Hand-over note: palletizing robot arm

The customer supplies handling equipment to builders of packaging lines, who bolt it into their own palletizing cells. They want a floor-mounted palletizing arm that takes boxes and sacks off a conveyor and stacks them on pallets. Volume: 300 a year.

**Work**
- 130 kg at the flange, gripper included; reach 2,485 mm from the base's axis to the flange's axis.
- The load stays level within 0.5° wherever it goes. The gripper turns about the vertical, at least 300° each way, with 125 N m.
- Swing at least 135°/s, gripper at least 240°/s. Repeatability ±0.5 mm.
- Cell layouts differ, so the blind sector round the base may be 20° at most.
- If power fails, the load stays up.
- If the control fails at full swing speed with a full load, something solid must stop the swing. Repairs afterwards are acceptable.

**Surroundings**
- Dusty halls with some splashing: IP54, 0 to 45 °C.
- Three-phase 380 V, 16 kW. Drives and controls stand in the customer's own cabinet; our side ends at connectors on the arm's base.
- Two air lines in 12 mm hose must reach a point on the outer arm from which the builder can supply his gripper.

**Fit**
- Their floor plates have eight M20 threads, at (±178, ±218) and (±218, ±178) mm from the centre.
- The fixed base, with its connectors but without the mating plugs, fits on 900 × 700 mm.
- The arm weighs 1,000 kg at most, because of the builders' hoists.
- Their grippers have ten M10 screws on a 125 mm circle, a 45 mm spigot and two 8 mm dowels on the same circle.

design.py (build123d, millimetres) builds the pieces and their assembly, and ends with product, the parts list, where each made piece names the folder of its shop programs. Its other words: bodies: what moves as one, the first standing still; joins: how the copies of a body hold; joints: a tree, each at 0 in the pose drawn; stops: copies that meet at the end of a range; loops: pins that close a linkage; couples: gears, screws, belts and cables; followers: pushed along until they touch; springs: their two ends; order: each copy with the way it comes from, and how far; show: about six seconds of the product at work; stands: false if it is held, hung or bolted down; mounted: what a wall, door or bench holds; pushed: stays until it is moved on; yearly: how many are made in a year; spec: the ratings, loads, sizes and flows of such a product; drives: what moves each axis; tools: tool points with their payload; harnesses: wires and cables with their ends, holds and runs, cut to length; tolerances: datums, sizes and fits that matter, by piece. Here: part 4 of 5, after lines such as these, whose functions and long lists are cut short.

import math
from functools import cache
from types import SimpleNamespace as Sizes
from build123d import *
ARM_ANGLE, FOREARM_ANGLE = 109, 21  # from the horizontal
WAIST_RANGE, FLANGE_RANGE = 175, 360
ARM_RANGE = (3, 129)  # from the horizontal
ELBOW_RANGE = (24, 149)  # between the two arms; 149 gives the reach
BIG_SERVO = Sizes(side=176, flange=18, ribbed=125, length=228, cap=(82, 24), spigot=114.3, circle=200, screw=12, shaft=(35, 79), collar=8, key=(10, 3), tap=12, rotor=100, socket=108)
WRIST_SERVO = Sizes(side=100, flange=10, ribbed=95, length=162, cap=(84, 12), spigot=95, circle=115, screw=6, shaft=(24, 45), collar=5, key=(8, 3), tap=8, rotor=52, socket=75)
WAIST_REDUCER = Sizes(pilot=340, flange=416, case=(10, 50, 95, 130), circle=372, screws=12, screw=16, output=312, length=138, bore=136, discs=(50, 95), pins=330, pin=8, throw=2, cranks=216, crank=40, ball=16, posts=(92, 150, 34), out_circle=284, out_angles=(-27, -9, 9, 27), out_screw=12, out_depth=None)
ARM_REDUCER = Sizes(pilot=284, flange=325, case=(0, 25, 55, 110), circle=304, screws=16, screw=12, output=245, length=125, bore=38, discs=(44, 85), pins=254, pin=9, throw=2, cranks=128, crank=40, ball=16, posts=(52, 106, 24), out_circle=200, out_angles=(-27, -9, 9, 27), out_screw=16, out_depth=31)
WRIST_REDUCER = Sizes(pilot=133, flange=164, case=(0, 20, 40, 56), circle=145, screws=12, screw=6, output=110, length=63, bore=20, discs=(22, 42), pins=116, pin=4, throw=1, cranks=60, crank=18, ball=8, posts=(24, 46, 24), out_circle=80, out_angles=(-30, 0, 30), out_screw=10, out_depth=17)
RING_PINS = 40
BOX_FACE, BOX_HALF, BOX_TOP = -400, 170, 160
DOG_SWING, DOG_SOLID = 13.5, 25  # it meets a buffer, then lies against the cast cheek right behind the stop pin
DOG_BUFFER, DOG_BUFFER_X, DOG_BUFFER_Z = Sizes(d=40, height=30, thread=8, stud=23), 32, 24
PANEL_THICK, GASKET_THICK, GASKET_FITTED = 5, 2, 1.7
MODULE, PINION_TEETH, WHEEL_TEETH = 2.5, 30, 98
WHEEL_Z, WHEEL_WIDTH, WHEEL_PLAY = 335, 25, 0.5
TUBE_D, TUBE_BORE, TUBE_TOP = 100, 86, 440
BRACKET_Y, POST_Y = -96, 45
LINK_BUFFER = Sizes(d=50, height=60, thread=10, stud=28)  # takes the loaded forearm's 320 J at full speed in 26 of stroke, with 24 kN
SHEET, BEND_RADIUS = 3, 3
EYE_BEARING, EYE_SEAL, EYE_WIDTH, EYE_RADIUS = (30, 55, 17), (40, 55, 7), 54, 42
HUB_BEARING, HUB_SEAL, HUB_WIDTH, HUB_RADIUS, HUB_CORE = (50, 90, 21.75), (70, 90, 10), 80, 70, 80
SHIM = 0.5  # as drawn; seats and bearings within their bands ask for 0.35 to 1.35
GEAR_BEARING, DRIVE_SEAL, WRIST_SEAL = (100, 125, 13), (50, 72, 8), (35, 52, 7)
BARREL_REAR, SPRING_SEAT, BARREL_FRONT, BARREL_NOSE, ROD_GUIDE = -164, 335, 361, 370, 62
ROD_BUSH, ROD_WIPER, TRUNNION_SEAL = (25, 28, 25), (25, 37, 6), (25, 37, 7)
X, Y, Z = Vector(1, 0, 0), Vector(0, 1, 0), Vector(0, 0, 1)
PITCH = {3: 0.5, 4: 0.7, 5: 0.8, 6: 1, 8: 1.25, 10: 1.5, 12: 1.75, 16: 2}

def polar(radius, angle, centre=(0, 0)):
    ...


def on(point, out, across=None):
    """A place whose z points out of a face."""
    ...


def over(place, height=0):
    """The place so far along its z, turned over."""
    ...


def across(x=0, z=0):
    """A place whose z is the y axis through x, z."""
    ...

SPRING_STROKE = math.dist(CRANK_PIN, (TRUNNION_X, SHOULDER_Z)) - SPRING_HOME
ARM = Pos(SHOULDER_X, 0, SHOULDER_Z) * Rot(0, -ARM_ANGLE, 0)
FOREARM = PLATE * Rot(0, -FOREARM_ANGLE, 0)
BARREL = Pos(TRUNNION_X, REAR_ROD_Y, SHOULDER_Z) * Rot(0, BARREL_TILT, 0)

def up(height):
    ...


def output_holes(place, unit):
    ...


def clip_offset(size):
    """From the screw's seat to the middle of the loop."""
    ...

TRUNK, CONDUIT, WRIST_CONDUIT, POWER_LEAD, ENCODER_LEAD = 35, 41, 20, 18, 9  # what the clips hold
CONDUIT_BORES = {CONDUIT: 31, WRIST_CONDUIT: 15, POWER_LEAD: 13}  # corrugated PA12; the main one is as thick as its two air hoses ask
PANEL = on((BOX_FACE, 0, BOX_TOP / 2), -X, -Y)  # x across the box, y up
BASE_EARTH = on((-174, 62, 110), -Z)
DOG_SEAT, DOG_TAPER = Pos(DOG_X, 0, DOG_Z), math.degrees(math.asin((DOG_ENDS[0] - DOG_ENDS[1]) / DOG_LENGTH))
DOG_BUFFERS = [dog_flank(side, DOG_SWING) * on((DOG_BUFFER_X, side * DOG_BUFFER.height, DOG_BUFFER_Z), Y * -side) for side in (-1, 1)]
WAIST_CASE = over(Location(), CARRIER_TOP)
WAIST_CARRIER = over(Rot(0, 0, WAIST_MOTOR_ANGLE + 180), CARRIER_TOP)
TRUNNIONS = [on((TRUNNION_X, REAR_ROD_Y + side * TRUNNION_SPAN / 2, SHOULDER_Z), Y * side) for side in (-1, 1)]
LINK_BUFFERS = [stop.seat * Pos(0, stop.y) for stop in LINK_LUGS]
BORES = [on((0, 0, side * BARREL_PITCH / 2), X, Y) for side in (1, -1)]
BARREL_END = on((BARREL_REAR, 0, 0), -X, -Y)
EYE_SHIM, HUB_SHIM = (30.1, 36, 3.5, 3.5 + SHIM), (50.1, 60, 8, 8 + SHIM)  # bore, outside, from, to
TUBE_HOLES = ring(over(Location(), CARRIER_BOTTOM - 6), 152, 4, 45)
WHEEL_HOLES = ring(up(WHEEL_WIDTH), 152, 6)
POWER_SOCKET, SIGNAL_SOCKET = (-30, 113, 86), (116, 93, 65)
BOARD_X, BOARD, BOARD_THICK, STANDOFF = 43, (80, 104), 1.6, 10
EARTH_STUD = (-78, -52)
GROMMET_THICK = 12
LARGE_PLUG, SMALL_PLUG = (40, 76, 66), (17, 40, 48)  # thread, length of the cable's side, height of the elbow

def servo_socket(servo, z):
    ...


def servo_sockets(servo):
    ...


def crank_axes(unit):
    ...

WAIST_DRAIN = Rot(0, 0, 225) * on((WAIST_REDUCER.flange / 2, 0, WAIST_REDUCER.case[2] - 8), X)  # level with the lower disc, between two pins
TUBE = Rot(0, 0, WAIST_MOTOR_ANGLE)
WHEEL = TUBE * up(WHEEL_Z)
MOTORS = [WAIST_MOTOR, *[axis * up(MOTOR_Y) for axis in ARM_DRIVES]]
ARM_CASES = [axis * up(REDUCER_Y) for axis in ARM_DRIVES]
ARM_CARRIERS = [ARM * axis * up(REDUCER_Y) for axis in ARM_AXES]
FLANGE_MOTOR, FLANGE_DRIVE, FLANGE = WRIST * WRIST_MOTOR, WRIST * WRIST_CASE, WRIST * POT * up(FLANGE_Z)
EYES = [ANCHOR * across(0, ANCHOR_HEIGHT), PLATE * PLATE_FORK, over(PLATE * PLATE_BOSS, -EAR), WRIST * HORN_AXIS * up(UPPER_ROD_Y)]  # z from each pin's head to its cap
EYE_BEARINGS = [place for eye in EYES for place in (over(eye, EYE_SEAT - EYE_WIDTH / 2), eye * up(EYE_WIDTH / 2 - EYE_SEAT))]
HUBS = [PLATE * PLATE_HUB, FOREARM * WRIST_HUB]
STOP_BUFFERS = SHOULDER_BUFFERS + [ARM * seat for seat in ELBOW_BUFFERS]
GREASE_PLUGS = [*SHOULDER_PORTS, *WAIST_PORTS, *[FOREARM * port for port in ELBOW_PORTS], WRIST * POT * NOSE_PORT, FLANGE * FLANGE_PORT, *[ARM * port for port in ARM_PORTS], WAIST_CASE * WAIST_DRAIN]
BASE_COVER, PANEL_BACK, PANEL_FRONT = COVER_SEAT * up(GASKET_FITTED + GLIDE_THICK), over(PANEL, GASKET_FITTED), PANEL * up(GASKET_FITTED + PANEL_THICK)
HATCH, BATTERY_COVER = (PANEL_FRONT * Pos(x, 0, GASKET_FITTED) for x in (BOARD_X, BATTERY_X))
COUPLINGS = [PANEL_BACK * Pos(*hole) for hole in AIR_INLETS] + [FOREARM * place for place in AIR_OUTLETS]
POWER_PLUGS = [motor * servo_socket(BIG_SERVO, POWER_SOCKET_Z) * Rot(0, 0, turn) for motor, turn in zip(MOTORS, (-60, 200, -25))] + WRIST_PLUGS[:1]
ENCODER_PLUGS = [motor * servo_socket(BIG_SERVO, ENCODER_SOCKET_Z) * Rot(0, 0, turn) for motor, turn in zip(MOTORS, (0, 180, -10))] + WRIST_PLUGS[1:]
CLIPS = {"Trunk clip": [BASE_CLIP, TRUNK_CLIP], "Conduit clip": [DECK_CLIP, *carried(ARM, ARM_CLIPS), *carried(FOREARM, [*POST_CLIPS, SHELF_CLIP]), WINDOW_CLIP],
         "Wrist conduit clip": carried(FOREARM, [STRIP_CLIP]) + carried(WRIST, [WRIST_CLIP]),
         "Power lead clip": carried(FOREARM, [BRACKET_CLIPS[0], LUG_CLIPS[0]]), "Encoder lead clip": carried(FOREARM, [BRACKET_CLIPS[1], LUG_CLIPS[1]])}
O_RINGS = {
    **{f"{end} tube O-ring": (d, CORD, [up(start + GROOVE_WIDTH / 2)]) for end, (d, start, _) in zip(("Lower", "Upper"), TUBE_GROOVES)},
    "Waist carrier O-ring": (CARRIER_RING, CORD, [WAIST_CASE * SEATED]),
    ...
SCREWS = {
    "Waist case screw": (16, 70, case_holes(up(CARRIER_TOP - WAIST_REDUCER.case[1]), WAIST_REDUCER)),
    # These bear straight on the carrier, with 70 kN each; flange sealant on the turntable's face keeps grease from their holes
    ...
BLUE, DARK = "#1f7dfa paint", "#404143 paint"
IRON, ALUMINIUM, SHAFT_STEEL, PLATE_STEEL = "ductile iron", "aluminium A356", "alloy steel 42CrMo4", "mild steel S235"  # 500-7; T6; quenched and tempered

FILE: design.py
MADE = {
    "Base": (IRON, BLUE), "Turntable": (IRON, BLUE), "Lower arm": (IRON, BLUE), "Forearm": (ALUMINIUM, BLUE), "Wrist housing": (ALUMINIUM, BLUE), "Wrist nose": ("aluminium 6061-T6", BLUE),
    "Rod anchor": (IRON, DARK), "Elbow plate": (IRON, DARK), "Rear rod": (IRON, DARK), "Upper rod": (IRON, DARK), "Spring barrel": (IRON, DARK),
    "Tool flange": ("steel C45", "blackened steel"), "Cable tube": ("steel C45", "blackened steel"), "Spring yoke": ("structural steel S355", "blackened steel"),
    "Centre gear": (SHAFT_STEEL, "steel"), "Waist pinion": (SHAFT_STEEL, "steel"),
    **dict.fromkeys(["Long rod pin", "Short rod pin", "Pivot shaft", "Trunnion pin", "Crank pin"], (SHAFT_STEEL, "blackened steel")), "Stop pin": ("structural steel S355", "blackened steel"),
    **dict.fromkeys(["Pin spacer", "Pin cap", "Bearing retainer", "Pinion end cap", "Spring piston"], ("steel C45", "blackened steel")),
    "Piston rod": ("steel C45", "chrome"), "Stop sleeve": ("acetal (POM)", "white plastic"), "Outer spring": ("spring steel", "blackened steel"), "Inner spring": ("spring steel", "blackened steel"),
    "Stop dog": ("structural steel S355", DARK), "Spring end plate": ("structural steel S355", DARK), **dict.fromkeys(["Connector panel", "Battery cover", "Base cover", "Board hatch"], (PLATE_STEEL, BLUE)),
    **dict.fromkeys(["Hub cover", "Forearm bracket", "Cable hood", "Conduit post", "Wrist bracket"], (PLATE_STEEL, DARK)),
    **dict.fromkeys(["Panel gasket", "Hatch gasket", "Battery gasket", "Base gasket", "Tube grommet"], ("rubber NBR", "black rubber")), "Encoder board": ("FR4", "green plastic"),
    "Rod guide": ("steel C45", "blackened steel"), **dict.fromkeys(["Eye spacer", "Hub spacer"], ("steel C45", "ground steel")),
    "Spring guide": ("acetal (POM)", "white plastic"), "Barrel liner": ("HDPE", "black plastic"), "Crank spacer": ("steel C45", "blackened steel"), "Glide sheet": ("acetal (POM)", "white plastic"),
}
RATIOS = {"J1": 35.61, "J2": 101, "J3": 171, "J4": 81}
WAIST_RATIO = RATIOS["J1"] * WHEEL_TEETH / PINION_TEETH
EFFICIENCY, REDUCER_RATED, REDUCER_PEAK = 0.85, 3136, 7840
# kW, rated, peak and brake torque in N m, amps, kg, joint speed
SERVOS = {"J1": (4.4, 28.4, 71, 50, 16.5, 22, 154), "J2": (5.5, 35, 88, 72, 20.8, 25, 166), "J3": (4.4, 28.4, 71, 50, 16.5, 22, 104), "J4": (1.0, 3.2, 9.6, 8, 3.7, 6.2, 271)}
# type, kg, grams of the input gear
REDUCERS = {"J1": ("hollow RV-320C", 79.5, 2900), "J2": ("RV-320E", 44.3, 700), "J3": ("RV-320E", 44.3, 700), "J4": ("RV-42N", 6.3, 165)}


def thread(place, d, length, male=False, pitch=None):
    return {"male": male, "d": d, "pitch": pitch or PITCH[d], "from": list(place.position), "to": list((place * up(-length)).position)}


def bought(name, material, finish, grams, threads=()):
    return {"bought": name, "material": material, "finish": finish, "grams": round(grams, 1), **({"threads": list(threads)} if threads else {})}


def drive_pieces(axis):
    servo, unit = (WRIST_SERVO, WRIST_REDUCER) if axis == "J4" else (BIG_SERVO, WAIST_REDUCER if axis == "J1" else ARM_REDUCER)
    (kw, rated, _, holding, _, motor_kg, _), (size, kg, gear_grams) = SERVOS[axis], REDUCERS[axis]
    motor = f"AC servo motor {servo.side} mm, 400 V, {kw} kW, {rated} N m, with shaft seal, {'safety-rated ' * (axis in ('J2', 'J3'))}multi-turn absolute encoder and 24 V brake {holding} N m"
    reducer = f"cycloidal reducer of the {size} class, ratio {RATIOS[axis]}, with its angular-contact main bearings and their seals" + ", drain port in the case" * (axis == "J1")
    sockets = [thread(servo_socket(servo, z), d, 12, True, 1) for d, z in servo_sockets(servo)]
    if axis == "J1":
        output = [thread(WAIST_CARRIER.inverse() * TUBE * hole * up(-6), 6, 14) for hole in TUBE_HOLES]
        flange = [thread(up(WHEEL_Z + 3 - WHEEL_WIDTH) * hole, 8, 16) for hole in WHEEL_HOLES]
    else:
        output, flange = [thread(hole, unit.out_screw, unit.out_depth) for hole in output_holes(up(unit.length), unit)], ()
    return {f"{axis} motor frame": bought(motor, "aluminium A380", DARK, 220 * motor_kg, sockets),
            f"{axis} motor stator": bought(motor, "electrical steel M270-35A", "copper", 370 * motor_kg),
            f"{axis} motor rotor": bought(motor, "steel C45", "ground steel", 290 * motor_kg, [thread(up(servo.shaft[1]), servo.tap, 2.2 * servo.tap)]),
            f"{axis} motor brake": bought(motor, "steel C45", "zinc steel", 110 * motor_kg),
            f"{axis} motor encoder": bought(motor, "PBT-GF30", "black plastic", 10 * motor_kg),
            f"{axis} reducer case": bought(reducer, SHAFT_STEEL, BLUE, 300 * kg, [thread(WAIST_DRAIN, 10, 10, pitch=1)] * (axis == "J1")),
            f"{axis} reducer carrier": bought(reducer, SHAFT_STEEL, "ground steel", 450 * kg, output),
            f"{axis} reducer crankshaft": bought(reducer, "bearing steel 100Cr6", "ground steel", 20 * kg),
            f"{axis} reducer disc": bought(reducer, "bearing steel 100Cr6", "ground steel", 80 * kg),
            f"{axis} reducer input gear": bought(reducer, "case-hardening steel 16MnCr5", "ground steel", gear_grams, flange)}


def bearing_rings(piece, name, outer, inner):
    return {f"{piece} {ring} ring": bought(name, "bearing steel 100Cr6", "ground steel", grams) for ring, grams in (("outer", outer), ("inner", inner))}


PIECES = {
    **{name: {"folder": name.lower().replace(" ", "_"), "material": material, "finish": finish} for name, (material, finish) in MADE.items()},
    **{name: entry for axis in SERVOS for name, entry in drive_pieces(axis).items()},
    **{name: {"bought": f"ISO4762 M{d}x{length}", "finish": BLUE if name == "Waist case screw" else "blackened steel"} for name, (d, length, _) in SCREWS.items()},
    **bearing_rings("Eye bearing", "taper roller bearing 32006, 30 x 55 x 17", 56, 114),
    **bearing_rings("Hub bearing", "taper roller bearing 30210, 50 x 90 x 21.75", 178, 362),
    **bearing_rings("Yoke bearing", "sealed spherical roller bearing BS2-2207-2RS, 35 x 72 x 28, greased for life", 220, 300),
    "Yoke circlip": bought("bore circlip DIN 472 72 x 2.5, groove 75 x 2.65", "spring steel", "blackened steel", 20),
    **bearing_rings("Gear bearing", "deep groove ball bearing 61820 C3, 100 x 125 x 13", 135, 175),
    **{name: bought("rotary shaft seal {} x {} x {}, type A, nbr".format(*size), "rubber NBR", "black rubber", grams)
       for name, size, grams in (("Eye seal", EYE_SEAL, 15), ("Hub seal", HUB_SEAL, 55), ("Input seal", DRIVE_SEAL, 36), ("Wrist input seal", WRIST_SEAL, 17), ("Trunnion seal", TRUNNION_SEAL, 8))},
    **{name: bought("wrapped composite bush {} x {} x {}".format(*size), "mild steel strip with sintered bronze and PTFE lining", "tin-plated steel", grams)
       for name, size, grams in (("Rod bush", ROD_BUSH, 23), ("Trunnion bush", ROD_BUSH, 23))},
    **{name: bought(f"P-clip {row[0].size} mm, band 20 wide, rubber-lined steel, M6", "zinc steel", DARK, 0.7 * row[0].size) for name, row in CLIPS.items()},
    **{name: bought(f"O-ring {bore:g} x {cord}, NBR", "rubber NBR", "black rubber", 0.003 * (bore + cord) * cord**2) for name, (bore, cord, _) in O_RINGS.items()},
    **{name: bought(f"precision shim ring {bore:.0f} x {outside} x {SHIM}, hardened, chosen from 0.3 to 1.4 in steps of 0.02", "spring steel", "ground steel", grams)
       for name, (bore, outside, *_), grams in (("Eye shim", EYE_SHIM, 1.2), ("Hub shim", HUB_SHIM, 3.4))},
    "Bonded seal": bought("bonded seal M12, 12.7 x 18 x 1.5, nitrile, 400 bar", "zinc steel", "zinc steel", 1.1),
    "Wrist bonded seal": bought("bonded seal M8, 8.7 x 14 x 1, nitrile, 400 bar", "zinc steel", "zinc steel", 0.5),
    "Clip nut": {"bought": "CLINCH M6"},
    "Hood nut": {"bought": "CLINCH M5"},
    "Power plug": bought("angled servo plug M40, keyed, 630 V, 70 A", "zinc", DARK, 480, [thread(Location(), LARGE_PLUG[0], 9, pitch=1)]),
    "Wrist power plug": bought("angled servo plug M17, keyed, 630 V, 14 A", "zinc", DARK, 80, [thread(Location(), SMALL_PLUG[0], 9, pitch=1)]),
    "Encoder plug": bought("angled signal plug M17, keyed, 7 pins, screened", "zinc", DARK, 80, [thread(Location(), SMALL_PLUG[0], 9, pitch=1)]),
    "Power socket": bought("heavy-duty connector, bulkhead housing 16B with four motor modules and two earth contacts, 500 V, 40 A", "aluminium A380", "grey paint", 310),
    "Signal socket": bought("heavy-duty connector, bulkhead housing 10B with 18-pole insert, 16 A", "aluminium A380", "grey paint", 190),
    "Air coupling": bought("push-in bulkhead union for 12 mm hose, M24x1.5, 10 bar", "brass", DARK, 95, [thread(Location(), 24, 28, True, 1.5)]),
    "Coupling nut": bought("lock nut M24x1.5", "brass", DARK, 11, [thread(Location(), 24, 6, pitch=1.5)]),
    "Standoff": bought("hexagon standoff M3 x 10, male-female, brass", "brass", "brass", 2, [thread(Location(), 3, SHEET, True), thread(up(STANDOFF), 3, 7)]),
    "Backup battery": bought("encoder backup cell ER14505, 3.6 V, 2.6 Ah, not rechargeable, in a holder with leads", "ABS", "black plastic", 25),
    "Dog screw": bought("shoulder screw 20 x 60, M16, ISO 7379, 12.9", SHAFT_STEEL, "blackened steel", 248, [thread(Location(), 16, 22, True)]),
    "Stop buffer": bought("polyurethane stop buffer 60 x 35 x 40, 90 Shore A, on a steel plate with two holes for M6", "rubber", BLUE, 160),
    **{name: bought(f"polyurethane stop buffer {size.d} x {size.height}, 90 Shore A, with stud M{size.thread} x {size.stud}", "rubber", "black rubber", grams, [thread(Location(), size.thread, size.stud, True)])
       for name, size, grams in (("Dog buffer", DOG_BUFFER, 70), ("Linkage buffer", LINK_BUFFER, 185))},
    "Rod wiper": bought("press-in rod wiper {} x {} x {}, metal case, nbr".format(*ROD_WIPER), "rubber NBR", "black rubber", 9),
    "Grease plug": bought("taper screw plug DIN906 M10x1, steel, hexagon socket 5", PLATE_STEEL, "zinc steel", 3.9, [thread(Location(), 10, 8, True, 1)]),
    **{name: {"bought": "ISO2338 10x28"} for name in ("Anchor dowel", "Carrier dowel")},
    "Cover screw": {"bought": "ISO10642 M5x12", "finish": "blackened steel"},
    **{name: {"bought": "ISO10642 M5x16", "finish": "blackened steel"} for name in ("Trunnion screw", "Base cover screw")},
}


def of(name, first=1, last=None):
    """Copies of a piece; all of them for a screw."""
    last = last or (len(SCREWS[name][2]) if name in SCREWS and first == 1 else first)
    return [f"{name}-{k}" for k in range(first, last + 1)]


def share(name, k, each):
    """The k-th set of so many copies."""
    return of(name, k * each + 1, (k + 1) * each)


def motor_case(axis):
    return [f"{axis} motor {part}-1" for part in ("frame", "stator", "brake", "encoder")]


def reducer_parts(axis):
    return [f"{axis} reducer case-1", f"{axis} reducer carrier-1", *of(f"{axis} reducer crankshaft", 1, 3), *of(f"{axis} reducer disc", 1, 2)]


PINS = ["Long rod pin-1", "Short rod pin-1", "Long rod pin-2", "Long rod pin-3"]
EYE_OWNERS, HUB_OWNERS = ["Rear rod-1"] * 2 + ["Upper rod-1"] * 2, ["Elbow plate-1", "Forearm-1"]


def pin_set(k):
    return [PINS[k], *share("Pin spacer", k, 1), *share("Eye spacer", k, 1), *share("Eye shim", k, 1), *share("Pin cap", k, 1), *share("Pin screw", k, 1), *share("Eye bearing inner ring", k, 2)]


def shaft_set(k):
    return [*share("Pivot shaft", k, 1), *share("Hub bearing inner ring", k, 2), *share("Hub spacer", k, 1), *share("Hub shim", k, 1), *share("Bearing retainer", k, 1), *share("Retainer screw", k, 3)]


def hub_set(k):
    return [*share("Hub bearing outer ring", k, 2), *share("Hub seal", k, 1), *share("Cover O-ring", k, 1), *share("Hub cover", k, 1), *share("Cover screw", k, 4)]


CLIP_NAMES = [copy for name, row in CLIPS.items() for copy in of(name, 1, len(row))]
CLIP_OF = dict(zip(CLIP_NAMES, [c for row in CLIPS.values() for c in row]))
FOREARM_CLIPS = [*of("Conduit clip", 5, 7), "Wrist conduit clip-1", *of("Power lead clip", 1, 2), *of("Encoder lead clip", 1, 2)]


def with_screws(names):
    return [*names, *[f"Clip screw-{CLIP_NAMES.index(name) + 1}" for name in names]]


BODIES = {
    "base": ["Base-1"],
    "turntable": ["Turntable-1", "J1 reducer carrier-1", *of("Waist carrier screw"), "Cable tube-1", *of("Tube screw"), "Lower tube O-ring-1", "Upper tube O-ring-1", *of("Gear bearing inner ring", 1, 2),
                  "Tube grommet-1", "Waist carrier O-ring-1", "Carrier dowel-1", "Arm case O-ring-1", *of("Motor O-ring", 1, 2),
                  *motor_case("J1"), *motor_case("J2"), *of("Motor screw", 1, 8), *of("Power plug", 1, 2), *of("Encoder plug", 1, 2), "J2 reducer case-1", *share("Arm case screw", 0, 16), "Input seal-1",
                  "Stop pin-1", "Stop sleeve-1", "Stop pin screw-1", *of("Stop buffer", 1, 2), *of("Buffer screw", 1, 4), *of("Grease plug", 1, 4), "Rod anchor-1", *of("Anchor screw"), *of("Anchor dowel", 1, 2),
                  *pin_set(0), *of("Trunnion pin", 1, 2), *of("Trunnion screw", 1, 8), *with_screws(["Trunk clip-2", "Conduit clip-1", "Conduit clip-8"])],
    "lower arm": ["Lower arm-1", "J2 reducer carrier-1", "J3 reducer carrier-1", *of("Arm output screw"), *shaft_set(0), *of("Pivot shaft screw"), "Crank pin-1", "Crank spacer-1", "Yoke bearing inner ring-1", "Crank pin screw-1", *of("Stop buffer", 3, 4), *of("Buffer screw", 5, 8),
                  *of("Output O-ring", 1, 2), *of("Grease plug", 9, 10), *with_screws(of("Conduit clip", 2, 4))],
    "forearm": ["Forearm-1", "J3 reducer case-1", *share("Arm case screw", 1, 16), "Input seal-2", *motor_case("J3"), *share("Motor screw", 2, 4), "Power plug-3", "Encoder plug-3", *of("Grease plug", 5, 6), *hub_set(1),
                "Forearm bracket-1", *of("Bracket screw"), "Cable hood-1", *of("Hood screw"), "Conduit post-1", *of("Post screw"), *of("Air coupling", 3, 4), *of("Coupling nut", 3, 4),
                *of("Linkage buffer", 1, 2), "Arm case O-ring-2", "Motor O-ring-3", *of("Clip nut", 1, 6), *of("Hood nut", 1, 4), *with_screws(FOREARM_CLIPS)],
    "wrist": ["Wrist housing-1", "Wrist nose-1", *of("Nose screw"), *shaft_set(1), *of("Wrist pivot screw"), *pin_set(3), "J4 reducer case-1", *of("Wrist case screw"), "Wrist input seal-1", *motor_case("J4"), *of("Wrist motor screw"), "Wrist power plug-1", "Encoder plug-4",
              "Wrist case O-ring-1", "Wrist motor O-ring-1", "Grease plug-7", "Wrist bracket-1", *of("Wrist bracket screw"), *with_screws(["Wrist conduit clip-2"])],
    "flange": ["Tool flange-1", "J4 reducer carrier-1", *of("Tool flange screw"), "Flange O-ring-1", "Grease plug-8"],
    "elbow plate": ["Elbow plate-1", *hub_set(0), *pin_set(1), *pin_set(2)],
    "rear rod": ["Rear rod-1", *share("Eye bearing outer ring", 0, 4), *share("Eye seal", 0, 4)],
    "upper rod": ["Upper rod-1", *share("Eye bearing outer ring", 1, 4), *share("Eye seal", 1, 4)],
    "spring barrel": ["Spring barrel-1", "Spring end plate-1", *of("End plate screw"), *of("Rod bush", 1, 4), *of("Rod wiper", 1, 2), *of("Trunnion bush", 1, 2), *of("Barrel liner", 1, 2),
                      *of("Rod guide", 1, 2), *of("Trunnion seal", 1, 2), *of("Outer spring", 1, 2), *of("Inner spring", 1, 2)],
    "plunger": ["Spring yoke-1", "Yoke bearing outer ring-1", "Yoke circlip-1", *of("Yoke screw"), *of("Piston rod", 1, 2), *of("Spring piston", 1, 2), *of("Spring guide", 1, 2), *of("Piston screw")],
    "stop dog": ["Stop dog-1"],
    "centre gear": ["Centre gear-1", "J1 reducer input gear-1", *of("Centre gear screw"), *of("Gear bearing outer ring", 1, 2)],
    "J1 rotor": ["J1 motor rotor-1", "Waist pinion-1", "Pinion end cap-1", "Shaft end screw-1"],
    "J2 rotor": ["J2 motor rotor-1", "J2 reducer input gear-1", "Bonded seal-1", "Shaft end screw-2"],
    "J3 rotor": ["J3 motor rotor-1", "J3 reducer input gear-1", "Bonded seal-2", "Shaft end screw-3"],
    "J4 rotor": ["J4 motor rotor-1", "J4 reducer input gear-1", "Wrist bonded seal-1", "Wrist shaft end screw-1"],
}


def way(place):
    return [round(v, 6) for v in place.z_axis.direction]


def hinge(name, carrier, moves, place, **more):
    return {"name": name, "type": "hinge", "on": carrier, "moves": moves, "at": list(place.position), "axis": way(place), **more}


ELBOW_ANGLE = 180 - ARM_ANGLE + FOREARM_ANGLE
RANGES = {"J1": [-WAIST_RANGE, WAIST_RANGE], "J2": [end - ARM_ANGLE for end in ARM_RANGE], "J3": [end - ELBOW_ANGLE for end in ELBOW_RANGE], "J4": [-FLANGE_RANGE, FLANGE_RANGE]}
# Passive pivots and the springs' stroke have no stops of their own: the linkage ends their travel with that of J2 and J3.
FOLLOWS_J2 = {"range": sorted(-end for end in RANGES["J2"]), "after": {"J3": -20}}
JOINTS = [
    hinge("J1", "base", "turntable", over(WAIST_CASE, 70), range=RANGES["J1"]),
    # The controller keeps the forearm between 110 degrees below and 21 above the horizontal. Beyond that a linkage buffer meets: above short of the dead centre,
    # below before the wrist's neck reaches the forearm or the upper rod the lower arm.
    hinge("J2", "turntable", "lower arm", over(ARM_CASES[0], 65), range=RANGES["J2"], after={"J3": -20}),
    hinge("J3", "lower arm", "forearm", over(ARM_CASES[1], 65), range=RANGES["J3"], after={"J2": -58}),
    hinge("wrist pivot", "forearm", "wrist", HUBS[1] * up(35)),
    hinge("J4", "wrist", "flange", FLANGE_DRIVE * up(32), range=RANGES["J4"]),
    hinge("plate pivot", "lower arm", "elbow plate", over(HUBS[0], 35), **FOLLOWS_J2),
    hinge("rear rod pivot", "turntable", "rear rod", EYES[0], **FOLLOWS_J2),
    hinge("upper rod pivot", "elbow plate", "upper rod", EYES[2]),
    hinge("trunnions", "turntable", "spring barrel", BARREL * across()),
    {**hinge("spring stroke", "spring barrel", "plunger", BARREL * BORES[0] * up(BARREL_FRONT)), "type": "slide", "range": [-SPRING_STROKE - 1, 186 - SPRING_STROKE]},
    hinge("stop dog", "base", "stop dog", DOG_SEAT, range=[-DOG_SWING, DOG_SWING]),
    hinge("centre gear", "turntable", "centre gear", WHEEL),
    hinge("J1 rotor", "turntable", "J1 rotor", over(MOTORS[0])),
    hinge("J2 rotor", "turntable", "J2 rotor", over(MOTORS[1])),
    hinge("J3 rotor", "forearm", "J3 rotor", over(MOTORS[2])),
    hinge("J4 rotor", "wrist", "J4 rotor", FLANGE_MOTOR),
]


def inside_unit(axis, follows, drive, ratio, first, second):
    return {"follows": follows, "drive": drive, "ratio": ratio, "between": [f"{axis} reducer {first}", f"{axis} reducer {second}"], "unit": True}


# The input of each reducer, its turns for one of the joint, and the part that the joint moves
INPUTS = {"J1": ("centre gear", RATIOS["J1"], "carrier-1"), "J2": ("J2 rotor", RATIOS["J2"], "carrier-1"), "J3": ("J3 rotor", -RATIOS["J3"], "case-1"), "J4": ("J4 rotor", RATIOS["J4"], "carrier-1")}
COUPLES = [
    inside_unit("J1", "centre gear", "J1", RATIOS["J1"], "input gear-1", "carrier-1"),
    {"follows": "J1 rotor", "drive": "centre gear", "ratio": -WHEEL_TEETH / PINION_TEETH, "between": ["Waist pinion-1", "Centre gear-1"]},
    *[inside_unit(axis, INPUTS[axis][0], axis, INPUTS[axis][1], "input gear-1", "carrier-1") for axis in ("J2", "J3", "J4")],
]
for axis, link, place, unit, sign in (("J1", "turntable", WAIST_CARRIER, WAIST_REDUCER, 1), ("J2", "lower arm", ARM_CARRIERS[0], ARM_REDUCER, 1),
                                      ("J3", "lower arm", ARM_CARRIERS[1], ARM_REDUCER, -1), ("J4", "flange", FLANGE_DRIVE, WRIST_REDUCER, -1)):
    for k, crank in enumerate(crank_axes(unit), 1):
        BODIES[f"{axis} crankshaft {k}"] = [f"{axis} reducer crankshaft-{k}"]
        JOINTS.append(hinge(f"{axis} crankshaft {k}", link, f"{axis} crankshaft {k}", place * crank))
        COUPLES.append(inside_unit(axis, f"{axis} crankshaft {k}", INPUTS[axis][0], sign * RING_PINS / INPUTS[axis][1], f"crankshaft-{k}", "input gear-1"))
    for k, side in ((1, 1), (2, -1)):
        BODIES[f"{axis} disc {k}"] = [f"{axis} reducer disc-{k}"]
        JOINTS.append(hinge(f"{axis} disc {k}", f"{axis} crankshaft 1", f"{axis} disc {k}", place * crank_axes(unit)[0] * Pos(0, side * unit.throw, sum(unit.discs) / 2), range=sorted(-sign * RING_PINS * end for end in RANGES[axis])))
        COUPLES.append(inside_unit(axis, f"{axis} disc {k}", axis, -sign * RING_PINS, f"disc-{k}", INPUTS[axis][2]))

JOINS = [
    *[[copy, rod, "press"] for k, rod in enumerate(EYE_OWNERS) for copy in share("Eye bearing outer ring", k, 2) + share("Eye seal", k, 2)],
    *[[copy, hub, "press"] for k, hub in enumerate(HUB_OWNERS) for copy in share("Hub bearing outer ring", k, 2) + share("Hub seal", k, 1)],
    *[[copy, f"Rod guide-{k + 1}", "press"] for k in (0, 1) for copy in share("Rod bush", k, 2) + share("Rod wiper", k, 1)],
    *[[copy, "Spring barrel-1", "press"] for copy in of("Trunnion bush", 1, 2) + of("Trunnion seal", 1, 2)], ["Yoke bearing outer ring-1", "Spring yoke-1", "press"], ["Yoke circlip-1", "Spring yoke-1", "snap"],
    *[[copy, "Turntable-1", "press"] for copy in ["Input seal-1", *of("Anchor dowel", 1, 2)]], ["Carrier dowel-1", "J1 reducer carrier-1", "press"], ["Input seal-2", "Forearm-1", "press"], ["Wrist input seal-1", "Wrist nose-1", "press"],
    *[[nut, "Conduit post-1", "press"] for nut in of("Clip nut", 1, 2)], *[[nut, "Forearm bracket-1", "press"] for nut in of("Clip nut", 3, 6) + of("Hood nut", 1, 4)],
    ["Tube grommet-1", "Cable tube-1", "press"], ["Gear bearing outer ring-1", "J1 reducer input gear-1", "press"], ["Gear bearing outer ring-2", "Centre gear-1", "press"],
    *[[copy, "Cable tube-1", "glue"] for copy in of("Gear bearing inner ring", 1, 2)],
]


def put(copies, side, travel):
    return {"put": [copies] if isinstance(copies, str) else copies, "from": way(side) if isinstance(side, Location) else list(side), "travel": travel}


def group(name, *steps):
    return {"group": name, "steps": [{"put": steps[0] if isinstance(steps[0], list) else [steps[0]]}, *steps[1:]]}


def tighten(name, k=0, each=None):
    d, length, places = SCREWS[name]
    each = each or len(places)
    return put(share(name, k, each), places[k * each], length + d + 10)


def fit_clips(*names):
    return [step for name in names for step in (put(name, CLIP_OF[name].place, 60), tighten("Clip screw", CLIP_NAMES.index(name), 1))]


def fit_bearing(name, k, side, travel=90):
    return put([f"{name} bearing {ring} ring-{k + 1}" for ring in ("outer", "inner")], side, travel)


def fit_buffers(*numbers):
    return [step for k in numbers for step in (put(f"Stop buffer-{k + 1}", STOP_BUFFERS[k], 50), tighten("Buffer screw", k, 2))]


def fill_eye(k):
    first, second = ([fit_bearing("Eye", n, EYE_BEARINGS[n], 40), put(f"Eye seal-{n + 1}", EYE_BEARINGS[n], 20)] for n in (2 * k, 2 * k + 1))
    return [*first, put(f"Eye spacer-{k + 1}", EYES[k], 40), put(f"Eye shim-{k + 1}", EYES[k], 40), *second, put(f"Pin spacer-{k + 1}", over(EYES[k]), 20)]


def pin_up(k):
    return [put(PINS[k], over(EYES[k]), 130), put(f"Pin cap-{k + 1}", EYES[k], 45 if k == 2 else 90), tighten("Pin screw", k, 1)]


def close_hub(k):
    return [put(f"Hub spacer-{k + 1}", HUBS[k], 60), put(f"Hub shim-{k + 1}", HUBS[k], 60), fit_bearing("Hub", 2 * k + 1, HUBS[k]), put(f"Bearing retainer-{k + 1}", HUBS[k], 40), tighten("Retainer screw", k, 3),
            put(f"Cover O-ring-{k + 1}", HUBS[k], 20), put(f"Hub cover-{k + 1}", HUBS[k], 20), put(share("Cover screw", k, 4), HUBS[k], 25)]


def fill_hub(k):
    return [fit_bearing("Hub", 2 * k, over(HUBS[k])), put(f"Hub seal-{k + 1}", over(HUBS[k]), 70)]


def motor(axis):
    return [*motor_case(axis), f"{axis} motor rotor-1"]


def sealed_reducer(axis, o_ring, side):
    return group(f"{axis} reducer", reducer_parts(axis), put(o_ring, side, 20))


POWER_PLUG_NAMES = [*of("Power plug", 1, 3), "Wrist power plug-1"]
ALONG_BARREL, BEHIND_BARREL = BARREL * BORES[0], BARREL * BARREL_END
# The base stands on an open stand, so that its inside is reached from below. The reducers are filled with grease last.
# Threaded bars draw the spring cylinder shut, and a split spacer between yoke and noses holds it at length until its pins are in; bars and spacer are left out
# The cable clips are closed as the harness is laid, and the cups of taper bearings are pressed in before their cones; here they come at one step
ORDER = [
    {"put": ["Base-1"]}, *[{"put": [f"Dog buffer-{k}"], "path": [[(DOG_BUFFER.stud + 2) * v for v in way(seat)], [0, 0, 90]]} for k, seat in enumerate(DOG_BUFFERS, 1)], put("Stop dog-1", Z, 90), put("Dog screw-1", Z, 130),
    group("waist reducer", [*reducer_parts("J1"), "J1 reducer input gear-1"], put("Carrier dowel-1", Z, 30), put("Centre gear-1", Z, 30), tighten("Centre gear screw"), fit_bearing("Gear", 1, Z), fit_bearing("Gear", 0, -Z, 140),
          group("cable tube", "Cable tube-1", put("Lower tube O-ring-1", Z, 300)), put("@cable tube", -Z, 310), tighten("Tube screw"), put("Upper tube O-ring-1", Z, 90), put("Grease plug-11", GREASE_PLUGS[10], 20)),
    put("@waist reducer", Z, 160), tighten("Waist case screw"),
    group("turntable", "Turntable-1", put("Input seal-1", -Y, 280), put(of("Anchor dowel", 1, 2), Z, 30), put("Stop sleeve-1", -Z, 20), put("Stop pin-1", -Z, 140), tighten("Stop pin screw"),
          *fit_buffers(0, 1), {"put": ["Trunk clip-2"], "path": [[-8, 0, 0], [0, -150, 0], [0, 0, 400]]}, tighten("Clip screw", 1, 1), *fit_clips("Conduit clip-1", "Conduit clip-8"),
          put(of("Grease plug", 1, 2), -Y, 100), put(of("Grease plug", 3, 4), Z, 60), put("Waist carrier O-ring-1", -Z, 20)),
    put("@turntable", Z, 200), tighten("Waist carrier screw"), *fit_clips("Trunk clip-1"),
    sealed_reducer("J2", "Arm case O-ring-1", -Y), put("@J2 reducer", Y, 200), tighten("Arm case screw", 0, 16),
    group("lower arm", "Lower arm-1", *fit_buffers(2, 3), *fit_clips(*of("Conduit clip", 2, 4)), put(of("Grease plug", 9, 10), Y, 100), put(of("Output O-ring", 1, 2), -Y, 80)),
    put("@lower arm", Y, 120), tighten("Arm output screw", 0, 12),
    *[group(f"rod guide {k}", f"Rod guide-{k}", put(f"Rod bush-{2 * k - 1}", BEHIND_BARREL, 40), put(f"Rod bush-{2 * k}", ALONG_BARREL, 40), put(f"Rod wiper-{k}", ALONG_BARREL, 20)) for k in (1, 2)],
    group("spring cylinder", "Spring barrel-1", *[put(f"Trunnion {part}-{k}", side, 40) for k, side in ((1, -Y), (2, Y)) for part in ("bush", "seal")],
          *[put(f"@rod guide {k}", BEHIND_BARREL, 550) for k in (1, 2)], *[put(of(name, 1, 2), BEHIND_BARREL, 530) for name in ("Barrel liner", "Outer spring", "Inner spring")],
          *[step for k in (0, 1) for step in (group(f"piston {k + 1}", f"Piston rod-{k + 1}", put(f"Spring piston-{k + 1}", BEHIND_BARREL, 30), tighten("Piston screw", k, 1), put(f"Spring guide-{k + 1}", ALONG_BARREL, 550)),
                                              put(f"@piston {k + 1}", BEHIND_BARREL, 590))],
          put("Spring end plate-1", BEHIND_BARREL, 80), tighten("End plate screw"),
          group("yoke", "Spring yoke-1", fit_bearing("Yoke", 0, Y, 50), put("Yoke circlip-1", Y, 20), put("Crank spacer-1", -Y, 20)), put("@yoke", ALONG_BARREL, 30), tighten("Yoke screw")),
    put("@spring cylinder", BEHIND_BARREL, 580),
    *[step for k in (0, 1) for step in (put(f"Trunnion pin-{k + 1}", TRUNNIONS[k], 100), put(share("Trunnion screw", k, 4), TRUNNIONS[k], 30))],
    put("Crank pin-1", Y, 110), tighten("Crank pin screw"), put("Rod anchor-1", Z, 130), tighten("Anchor screw"),
    group("waist motor", motor("J1"), put("Waist pinion-1", -Z, 90), put("Pinion end cap-1", -Z, 30), tighten("Shaft end screw", 0, 1)),
    put("Motor O-ring-1", Z, 20), put("@waist motor", Z, 420), tighten("Motor screw", 0, 4),
    group("shoulder motor", motor("J2"), put("J2 reducer input gear-1", Y, 90), put("Bonded seal-1", Y, 10), tighten("Shaft end screw", 1, 1)),
    put("Motor O-ring-2", -Y, 20), put("@shoulder motor", -Y, 320), tighten("Motor screw", 1, 4),
    group("forearm", "Forearm-1", put("Input seal-2", -Y, 100), sealed_reducer("J3", "Arm case O-ring-2", -Y), put("@J3 reducer", Y, 100), tighten("Arm case screw", 1, 16),
          *[put(f"Linkage buffer-{k}", FOREARM * seat, 50) for k, seat in enumerate(LINK_BUFFERS, 1)],
          put(of("Grease plug", 5, 6), -Y, 100), *fill_hub(1), group("conduit post", "Conduit post-1", put(of("Clip nut", 1, 2), Y, 10)), put("@conduit post", Y, 30), tighten("Post screw"),
          group("bracket", "Forearm bracket-1", put("Clip nut-3", over(FOREARM), 20), put(of("Clip nut", 4, 6) + of("Hood nut", 1, 4), Y, 20)),
          put("@bracket", -Y, 120), tighten("Bracket screw"), put(of("Air coupling", 3, 4), FOREARM, 40), put(of("Coupling nut", 3, 4), over(FOREARM), 40),
          *fit_clips(*FOREARM_CLIPS)),
    put("@forearm", -Y, 120), tighten("Arm output screw", 1, 12),
    group("elbow motor", motor("J3"), put("J3 reducer input gear-1", Y, 90), put("Bonded seal-2", Y, 10), tighten("Shaft end screw", 2, 1)),
    put("Motor O-ring-3", -Y, 40), put("@elbow motor", -Y, 160), tighten("Motor screw", 2, 4),
    group("wrist drive", "Wrist nose-1", put("Wrist input seal-1", Z, 30), sealed_reducer("J4", "Wrist case O-ring-1", Z), put("@J4 reducer", -Z, 50), tighten("Wrist case screw"),
          put("Flange O-ring-1", -Z, 20), put("Tool flange-1", -Z, 50), tighten("Tool flange screw"), put("Grease plug-7", Y, 40), put("Grease plug-8", -Z, 30), put("Wrist motor O-ring-1", Z, 20),
          group("wrist motor", motor("J4"), put("J4 reducer input gear-1", -Z, 60), put("Wrist bonded seal-1", -Z, 10), tighten("Wrist shaft end screw")), put("@wrist motor", Z, 70), tighten("Wrist motor screw")),
    group("wrist", "Wrist housing-1", put("@wrist drive", -Z, 230), tighten("Nose screw"), put("Pivot shaft-2", Y, 180), tighten("Wrist pivot screw"), put("Wrist bracket-1", -Y, 20), tighten("Wrist bracket screw"), *fit_clips("Wrist conduit clip-2")),
    put("@wrist", Y, 80), *close_hub(1),
    put("Pivot shaft-1", Y, 80), tighten("Pivot shaft screw"), group("elbow plate", "Elbow plate-1", *fill_hub(0)), put("@elbow plate", Y, 120), *close_hub(0),
    group("rear rod", "Rear rod-1", *fill_eye(0), *fill_eye(1)), put("@rear rod", -X, 160), *pin_up(0), *pin_up(1),
    group("upper rod", "Upper rod-1", *fill_eye(2), *fill_eye(3)), put("@upper rod", Z, 130), *pin_up(2), *pin_up(3),
    group("connector panel", "Connector panel-1", put(["Power socket-1", "Signal socket-1"], -X, 30), tighten("Socket screw"), put(of("Air coupling", 1, 2), X, 40), put(of("Coupling nut", 1, 2), -X, 40),
          tighten("Earth screw", 0, 1)),
    tighten("Earth screw", 1, 1), put("Panel gasket-1", -X, 20), put("@connector panel", -X, 60), tighten("Panel screw"),
    group("board hatch", "Board hatch-1", put(of("Standoff", 1, 4), X, 20), put("Encoder board-1", X, 20), tighten("Board screw")), put("Hatch gasket-1", -X, 40), put("@board hatch", -X, 60), tighten("Hatch screw"),
    group("battery cover", "Battery cover-1", put("Backup battery-1", X, 20), tighten("Holder screw")), put("Battery gasket-1", -X, 40), put("@battery cover", -X, 50), tighten("Battery cover screw"),
    {"put": ["Tube grommet-1"], "path": [[0, 0, GROMMET_THICK + 2], [0, 100, 0], [60, 60, 0]]},
    *[put(name, place, travel) for name, place, travel in zip(POWER_PLUG_NAMES, POWER_PLUGS, (20, 20, 20, 40))], *[put(f"Encoder plug-{k}", place, 40 if k == 4 else 20) for k, place in enumerate(ENCODER_PLUGS, 1)],
    put("Cable hood-1", -Y, 50), tighten("Hood screw"),
    put("Base gasket-1", -Z, 20), put("Glide sheet-1", -Z, 20), put("Base cover-1", -Z, 20), put(of("Base cover screw", 1, 8), -Z, 30),
]


# ---------------------------------------------------------------- wiring
# Drives, brake outputs and the two-channel stop circuit that cuts them stand in the cabinet, with the safety-rated monitor of J2 and J3 that trips it; all ends at the base's sockets.
#   400 V drive outputs -> power socket 1-24: U, V, W, PE of J1 (16.5 A), J2 (20.8 A, 52 at peak), J3 (16.5 A) and J4 (3.7 A), as loose fine-stranded cores
#   24 V brake outputs, 1 A each -> two more cores to each motor's power plug
#   5 V, 0.5 A and four RS-485 pairs -> signal socket -> encoder board -> one screened pair for supply and one for data to each encoder
#   3.6 V cell -> encoder board -> a third screened pair to each encoder
#   screens: joined in a solder sleeve behind each plug -> pin 7 -> the board's screen track -> its standoffs, and signal socket 11 -> cabinet
#   PE -> power socket 25 and 26 -> one earth screw in the panel and one in the base; two air lines, 12 x 8, 6 bar, from the panel to the forearm


def spot(frame, *point):
    return [round(v, 2) for v in (frame * Pos(*point)).position]


def end(copy, by, place, **more):
    return {"on": copy, "by": by, "at": spot(place, 0, 0, 0), "out": way(place), **more}


def plug_end(axis, copy, place, plug, pins):
    size, reach, elbow = plug
    return end(f"{axis} motor frame-1", f"M{size} {pins}", place * on((reach, 0, elbow), X), drawn=copy, keyed="by its length and the axis number")


def hold(name):
    c = CLIP_OF[name]
    return {"by": name, "at": spot(c.place, *clip_offset(c.size)), "along": way(c.place * across())}


def fork(point, along):
    return {"at": spot(FOREARM, *point), "along": way(FOREARM * on(point, along))}


def sleeved(*via):
    return {"via": list(via), "cover": "sleeve"}


def in_conduit(size, *via):
    return {"via": list(via), "cover": f"conduit {CONDUIT_BORES[size]}"}


def motor_wires(k, axis):
    amps, size = SERVOS[axis][4], {"J2": 6, "J4": 0.75}.get(axis, 4)
    cores = [("U", size, "brown", amps), ("V", size, "black", amps), ("W", size, "grey", amps), ("PE", size, "green-yellow", 0), ("BRAKE+", 0.5, "red", 1), ("BRAKE-", 0.5, "white", 1)]
    return [[net if net == "PE" else f"{axis} {net}", f"power.{6 * k + pin}", f"{axis} power.{pin}", f"{mm2} mm2 flex 600 V {colour}", current] for pin, (net, mm2, colour, current) in enumerate(cores, 1)]


def pair(start, finish, *cores):
    return {"kind": "2x0.14 screened twisted-pair robot cable", "d": 4, "from": start, "to": finish, "cores": [[net, str(pin), str(pin), colour, amps] for net, pin, colour, amps in cores]}


def encoder_pairs(k, axis):
    ends = f"{axis} board", f"{axis} encoder"
    return [pair(*ends, ("+5V", 1, "red", 0.11), ("GND", 2, "black", 0.11)), pair(*ends, ("VBAT", 5, "orange", 0.001), ("GND", 6, "brown", 0.001)),
            pair(*ends, (f"SD{k + 1}+", 3, "blue", 0.02), (f"SD{k + 1}-", 4, "white", 0.02), ("SHIELD", 7, "screen", 0))]


def socket_end(name, socket, poles, amps, **more):
    return end("Connector panel-1", f"heavy-duty {poles}", over(PANEL_FRONT * Pos(socket[0], 0), -14), drawn=name, row=list(Z), amps=amps, **more)


TRUNK_COIL = [[*(round(v) for v in polar(radius, 235 + 45 * k)), z] for k, (radius, z) in enumerate(((160, 36), (145, 26), (134, 26), (126, 26), (119, 26), (113, 26), (107, 26), (101, 26), (94, 28), (84, 38), (68, 60), (45, 100), (16, 165)))]
ROUND_THE_CUP = [(165, -45, 205), (118, -118, 160), (122, -112, 70), (134, -118, -10), (140, -170, -100)]

# The arm's harness comes with its motor plugs on. Its other end is fed down the cable tube and out of the panel's opening, where its crimped contacts snap into the socket.
# Outside the castings the motor cores run in corrugated conduit, which the clips grip; only the short breakouts and the jacketed encoder cables have a sleeve
HARNESSES = [
    {"name": "Arm", "after": "@connector panel",
     "ends": {"power": socket_end("Power socket-1", POWER_SOCKET, 26, 40, fitted_in_place=True),
              "earth": end("Earth screw-1", "ring M5", PANEL * on((*EARTH_STUD, GASKET_FITTED), (-1, 0.5, 0), Z), row=list(X)),
              "base earth": end("Earth screw-2", "ring M5", on(BASE_EARTH.position, -X), row=list(-Z)),
              **{f"{axis} board": {"board": "Encoder board-1", "ref": f"J{k}", "keyed": "by the socket's number on the cable's label"} for k, axis in enumerate(SERVOS, 2)},
              **{f"{axis} power": plug_end(axis, name, place, SMALL_PLUG if axis == "J4" else LARGE_PLUG, 6) for axis, name, place in zip(SERVOS, POWER_PLUG_NAMES, POWER_PLUGS)},
              **{f"{axis} encoder": plug_end(axis, name, place, SMALL_PLUG, 7) for axis, name, place in zip(SERVOS, of("Encoder plug", 1, 4), ENCODER_PLUGS)},
              **{f"air {k}": end(f"Air coupling-{k}", "fitting", place * up(22)) for k, place in enumerate(COUPLINGS, 1)}},
     "holds": {**{name: hold(name) for name in CLIP_NAMES},
               "base fork": {"at": [-224, -10, 52], "along": [0.9, -0.4, 0]}, "deck fork": {"at": [0, 0, TUBE_TOP + 42], "along": list(Z)},
               "forearm fork": fork((752, BRACKET_Y - 22, 130), (0.25, -0.45, -0.85))},  # it stands off the bracket's upper edge
     "runs": [["power", 182, "base fork"], ["earth", 265, [-375, 125, 45], [-330, 62, 36], "base fork"], ["base fork", 215, [-290, 30, 85], "base earth"], ["air 1", 188, "base fork"], ["air 2", 195, "base fork"],
              *[[f"{axis} board", 215, [-335, -50, 50 + 20 * k], "base fork"] for k, axis in enumerate(SERVOS)],
              # The trunk lies slack in a flat coil round the waist's axis, which winds and unwinds as a clock spring does, and then rises through the tube
              sleeved("base fork", 80, "Trunk clip-1", 1510, *TRUNK_COIL, [0, 0, 260], [0, 0, 400], "Trunk clip-2", 14, "deck fork"),
              in_conduit(POWER_LEAD, "deck fork", 370, [12, -45, 530], [28, -92, 465], [58, -140, 432], [72, -183, 478], "J1 power"), sleeved("deck fork", 305, [25, -35, 570], [66, -125, 628], "J1 encoder"),
              in_conduit(WRIST_CONDUIT, "deck fork", 400, [40, -60, 550], [105, -135, 505], [125, -205, 462], "J2 power"), sleeved("deck fork", 480, [25, -70, 560], [100, -200, 515], [150, -300, 478], "J2 encoder"),
              sleeved("deck fork", 166, [-10, 10, 518], [-18, 40, 544], [-12, 76, 538], "Conduit clip-8"),
              in_conduit(CONDUIT, "Conduit clip-8", 219, [55, 170, 428], "Conduit clip-1",
                         740, [135, 355, 445], [185, 390, 580], [215, 320, 735], [185, 245, 828], "Conduit clip-2", 366, spot(ARM, 440, 215, 130), "Conduit clip-3", 60, "Conduit clip-4",
                         930, spot(ARM, 800, 150, 205), spot(ARM, 945, 135, 305), spot(ARM, 1085, 105, 318), spot(ARM, 1190, 60, 200), "Conduit clip-5", 87, "Conduit clip-6",
                         614, spot(FOREARM, 330, 14, 240), spot(FOREARM, 530, 0, 236), "Conduit clip-7"),
              sleeved("Conduit clip-7", 127, "forearm fork"),
              ["forearm fork", 127, "air 3"], ["forearm fork", 137, "air 4"],
              in_conduit(POWER_LEAD, "forearm fork", 165, spot(FOREARM, 735, -116, 55), "Power lead clip-1", 470, spot(FOREARM, 540, -112, 26), spot(FOREARM, 490, -108, 90), spot(FOREARM, 440, -60, 175), "Power lead clip-2",
                         745, spot(FOREARM, 262, -6, 210), *[spot(FOREARM, *point) for point in ROUND_THE_CUP], "J3 power"),
              sleeved("forearm fork", 130, spot(FOREARM, 732, -112, 70), "Encoder lead clip-1", 500, spot(FOREARM, 570, -108, 66), spot(FOREARM, 505, -98, 122), spot(FOREARM, 440, -50, 192),
                      spot(FOREARM, 330, -24, 210), "Encoder lead clip-2", 710, *[spot(FOREARM, x - 12, y - 4, z + 8) for x, y, z in ROUND_THE_CUP], "J3 encoder"),
              in_conduit(WRIST_CONDUIT, "forearm fork", 170, spot(FOREARM, 786, -111, 52), "Wrist conduit clip-1", 344, spot(FOREARM, 1020, -118, -36), "Wrist conduit clip-2"),
              sleeved("Wrist conduit clip-2", 86, "J4 power"), sleeved("Wrist conduit clip-2", 88, "J4 encoder")],
     "wires": [*[wire for k, axis in enumerate(SERVOS) for wire in motor_wires(k, axis)],
               *[["PE", f"power.{pin}", f"{lug}.1", "6 mm2 green-yellow"] for pin, lug in ((25, "earth"), (26, "base earth"))]],
     "cables": [*[cable for k, axis in enumerate(SERVOS) for cable in encoder_pairs(k, axis)], *[{"kind": "black PU air hose", "d": 12, "from": f"air {k}", "to": f"air {k + 2}"} for k in (1, 2)]]},
    {"name": "Signal", "after": "@connector panel",
     "ends": {"socket": socket_end("Signal socket-1", SIGNAL_SOCKET, 18, 16), "board": {"board": "Encoder board-1", "ref": "J1"}},
     "runs": [{"via": ["socket", 235, [-352, -95, 100], [-325, -55, 105], [-345, -18, 90], "board"], "cover": "ties"}],
     "cables": [pair("socket", "board", ("+5V", 1, "red", 0.5), ("GND", 10, "black", 0.5), ("SHIELD", 11, "screen", 0)),
                *[pair("socket", "board", (f"SD{k}+", 2 * k, "blue", 0.02), (f"SD{k}-", 2 * k + 1, "white", 0.02)) for k in range(1, 5)]]},
    {"name": "Battery", "after": "@connector panel",
     "ends": {"cell": end("Backup battery-1", "lead", over(BATTERY_COVER) * Pos(0, -26.5, 12)), "board": {"board": "Encoder board-1", "ref": "J6"}},
     "holds": {"tape": {"by": "tape", "on": "Connector panel-1", "at": [BOX_FACE, 62, 133], "along": list(Y)}},
     "runs": [{"via": ["cell", 110, [-372, 108, 122], "tape", 160, [-380, 30, 132], [-345, 0, 126], "board"], "cover": "twisted"}],
     "wires": [["CELL", "cell.1", "board.1", "AWG24 red", 0.001], ["GND", "cell.2", "board.2", "AWG24 black", 0.001]]},
]


def fit(place, d, size, **more):
    return {"at": spot(place, 0, 0, 0), "d": d, "size": size, "ra": 1.6, **more}


def hole_band(d):
    """Holes drawn at their nominal size are H7; the others are drawn in the middle of their band."""
    return "H7" if d == round(d, 1) else "JS7"


def bored(cuts, position=0.12, located=("pilot", "dowel", "zero")):
    return [fit(place * up(-c.depth / 2), c.d, hole_band(c.d), **({"position": position} if any(word in c.name for word in located) else {}))
            for c in cuts if c.kind in ("bore", "ream") for place in c.places]


def linked(cuts):
    """A link of the parallelograms: all its bores have a position, and the shoulders of its taper bearings a place."""
    shoulders = [{"at": spot(place, 0, c.d / 2 - 1.5, -c.depth), "place": SHOULDER_BAND} for c in cuts if "bearing seat" in c.name for place in c.places]
    return [*[entry for c in cuts for entry in bored([c], PILOT_BAND if "pilot" in c.name else CENTRE_BAND, [c.name])], *shoulders]


def seats(sizes, outside=(), inside=(), grade=None):
    """The fits of a turned piece, by the numbers of its steps; those that only slip together have a wider grade."""
    return [*[fit(up((start + end) / 2), d, f"h{grade}" if grade else "js6") for d, start, end in (sizes.outside[k] for k in outside)],
            *[fit(up((start + end) / 2), d, f"H{grade}" if grade else hole_band(d)) for d, start, end in (sizes.inside[k] for k in inside)], *([] if grade else bored(sizes.cuts))]


def ground_length(sizes):
    d, _, length = sizes.outside[0]
    return {"at": [d / 2 - 1.5, 0, length], "place": 0.01}


# The flange's tilt can't be calibrated away, so the centres of the parallelograms are held: at worst they tilt it 0.18 degrees with the forearm raised, 0.05 in mid-range
CENTRE_BAND, PILOT_BAND, SHOULDER_BAND = 0.1, 0.14, 0.07
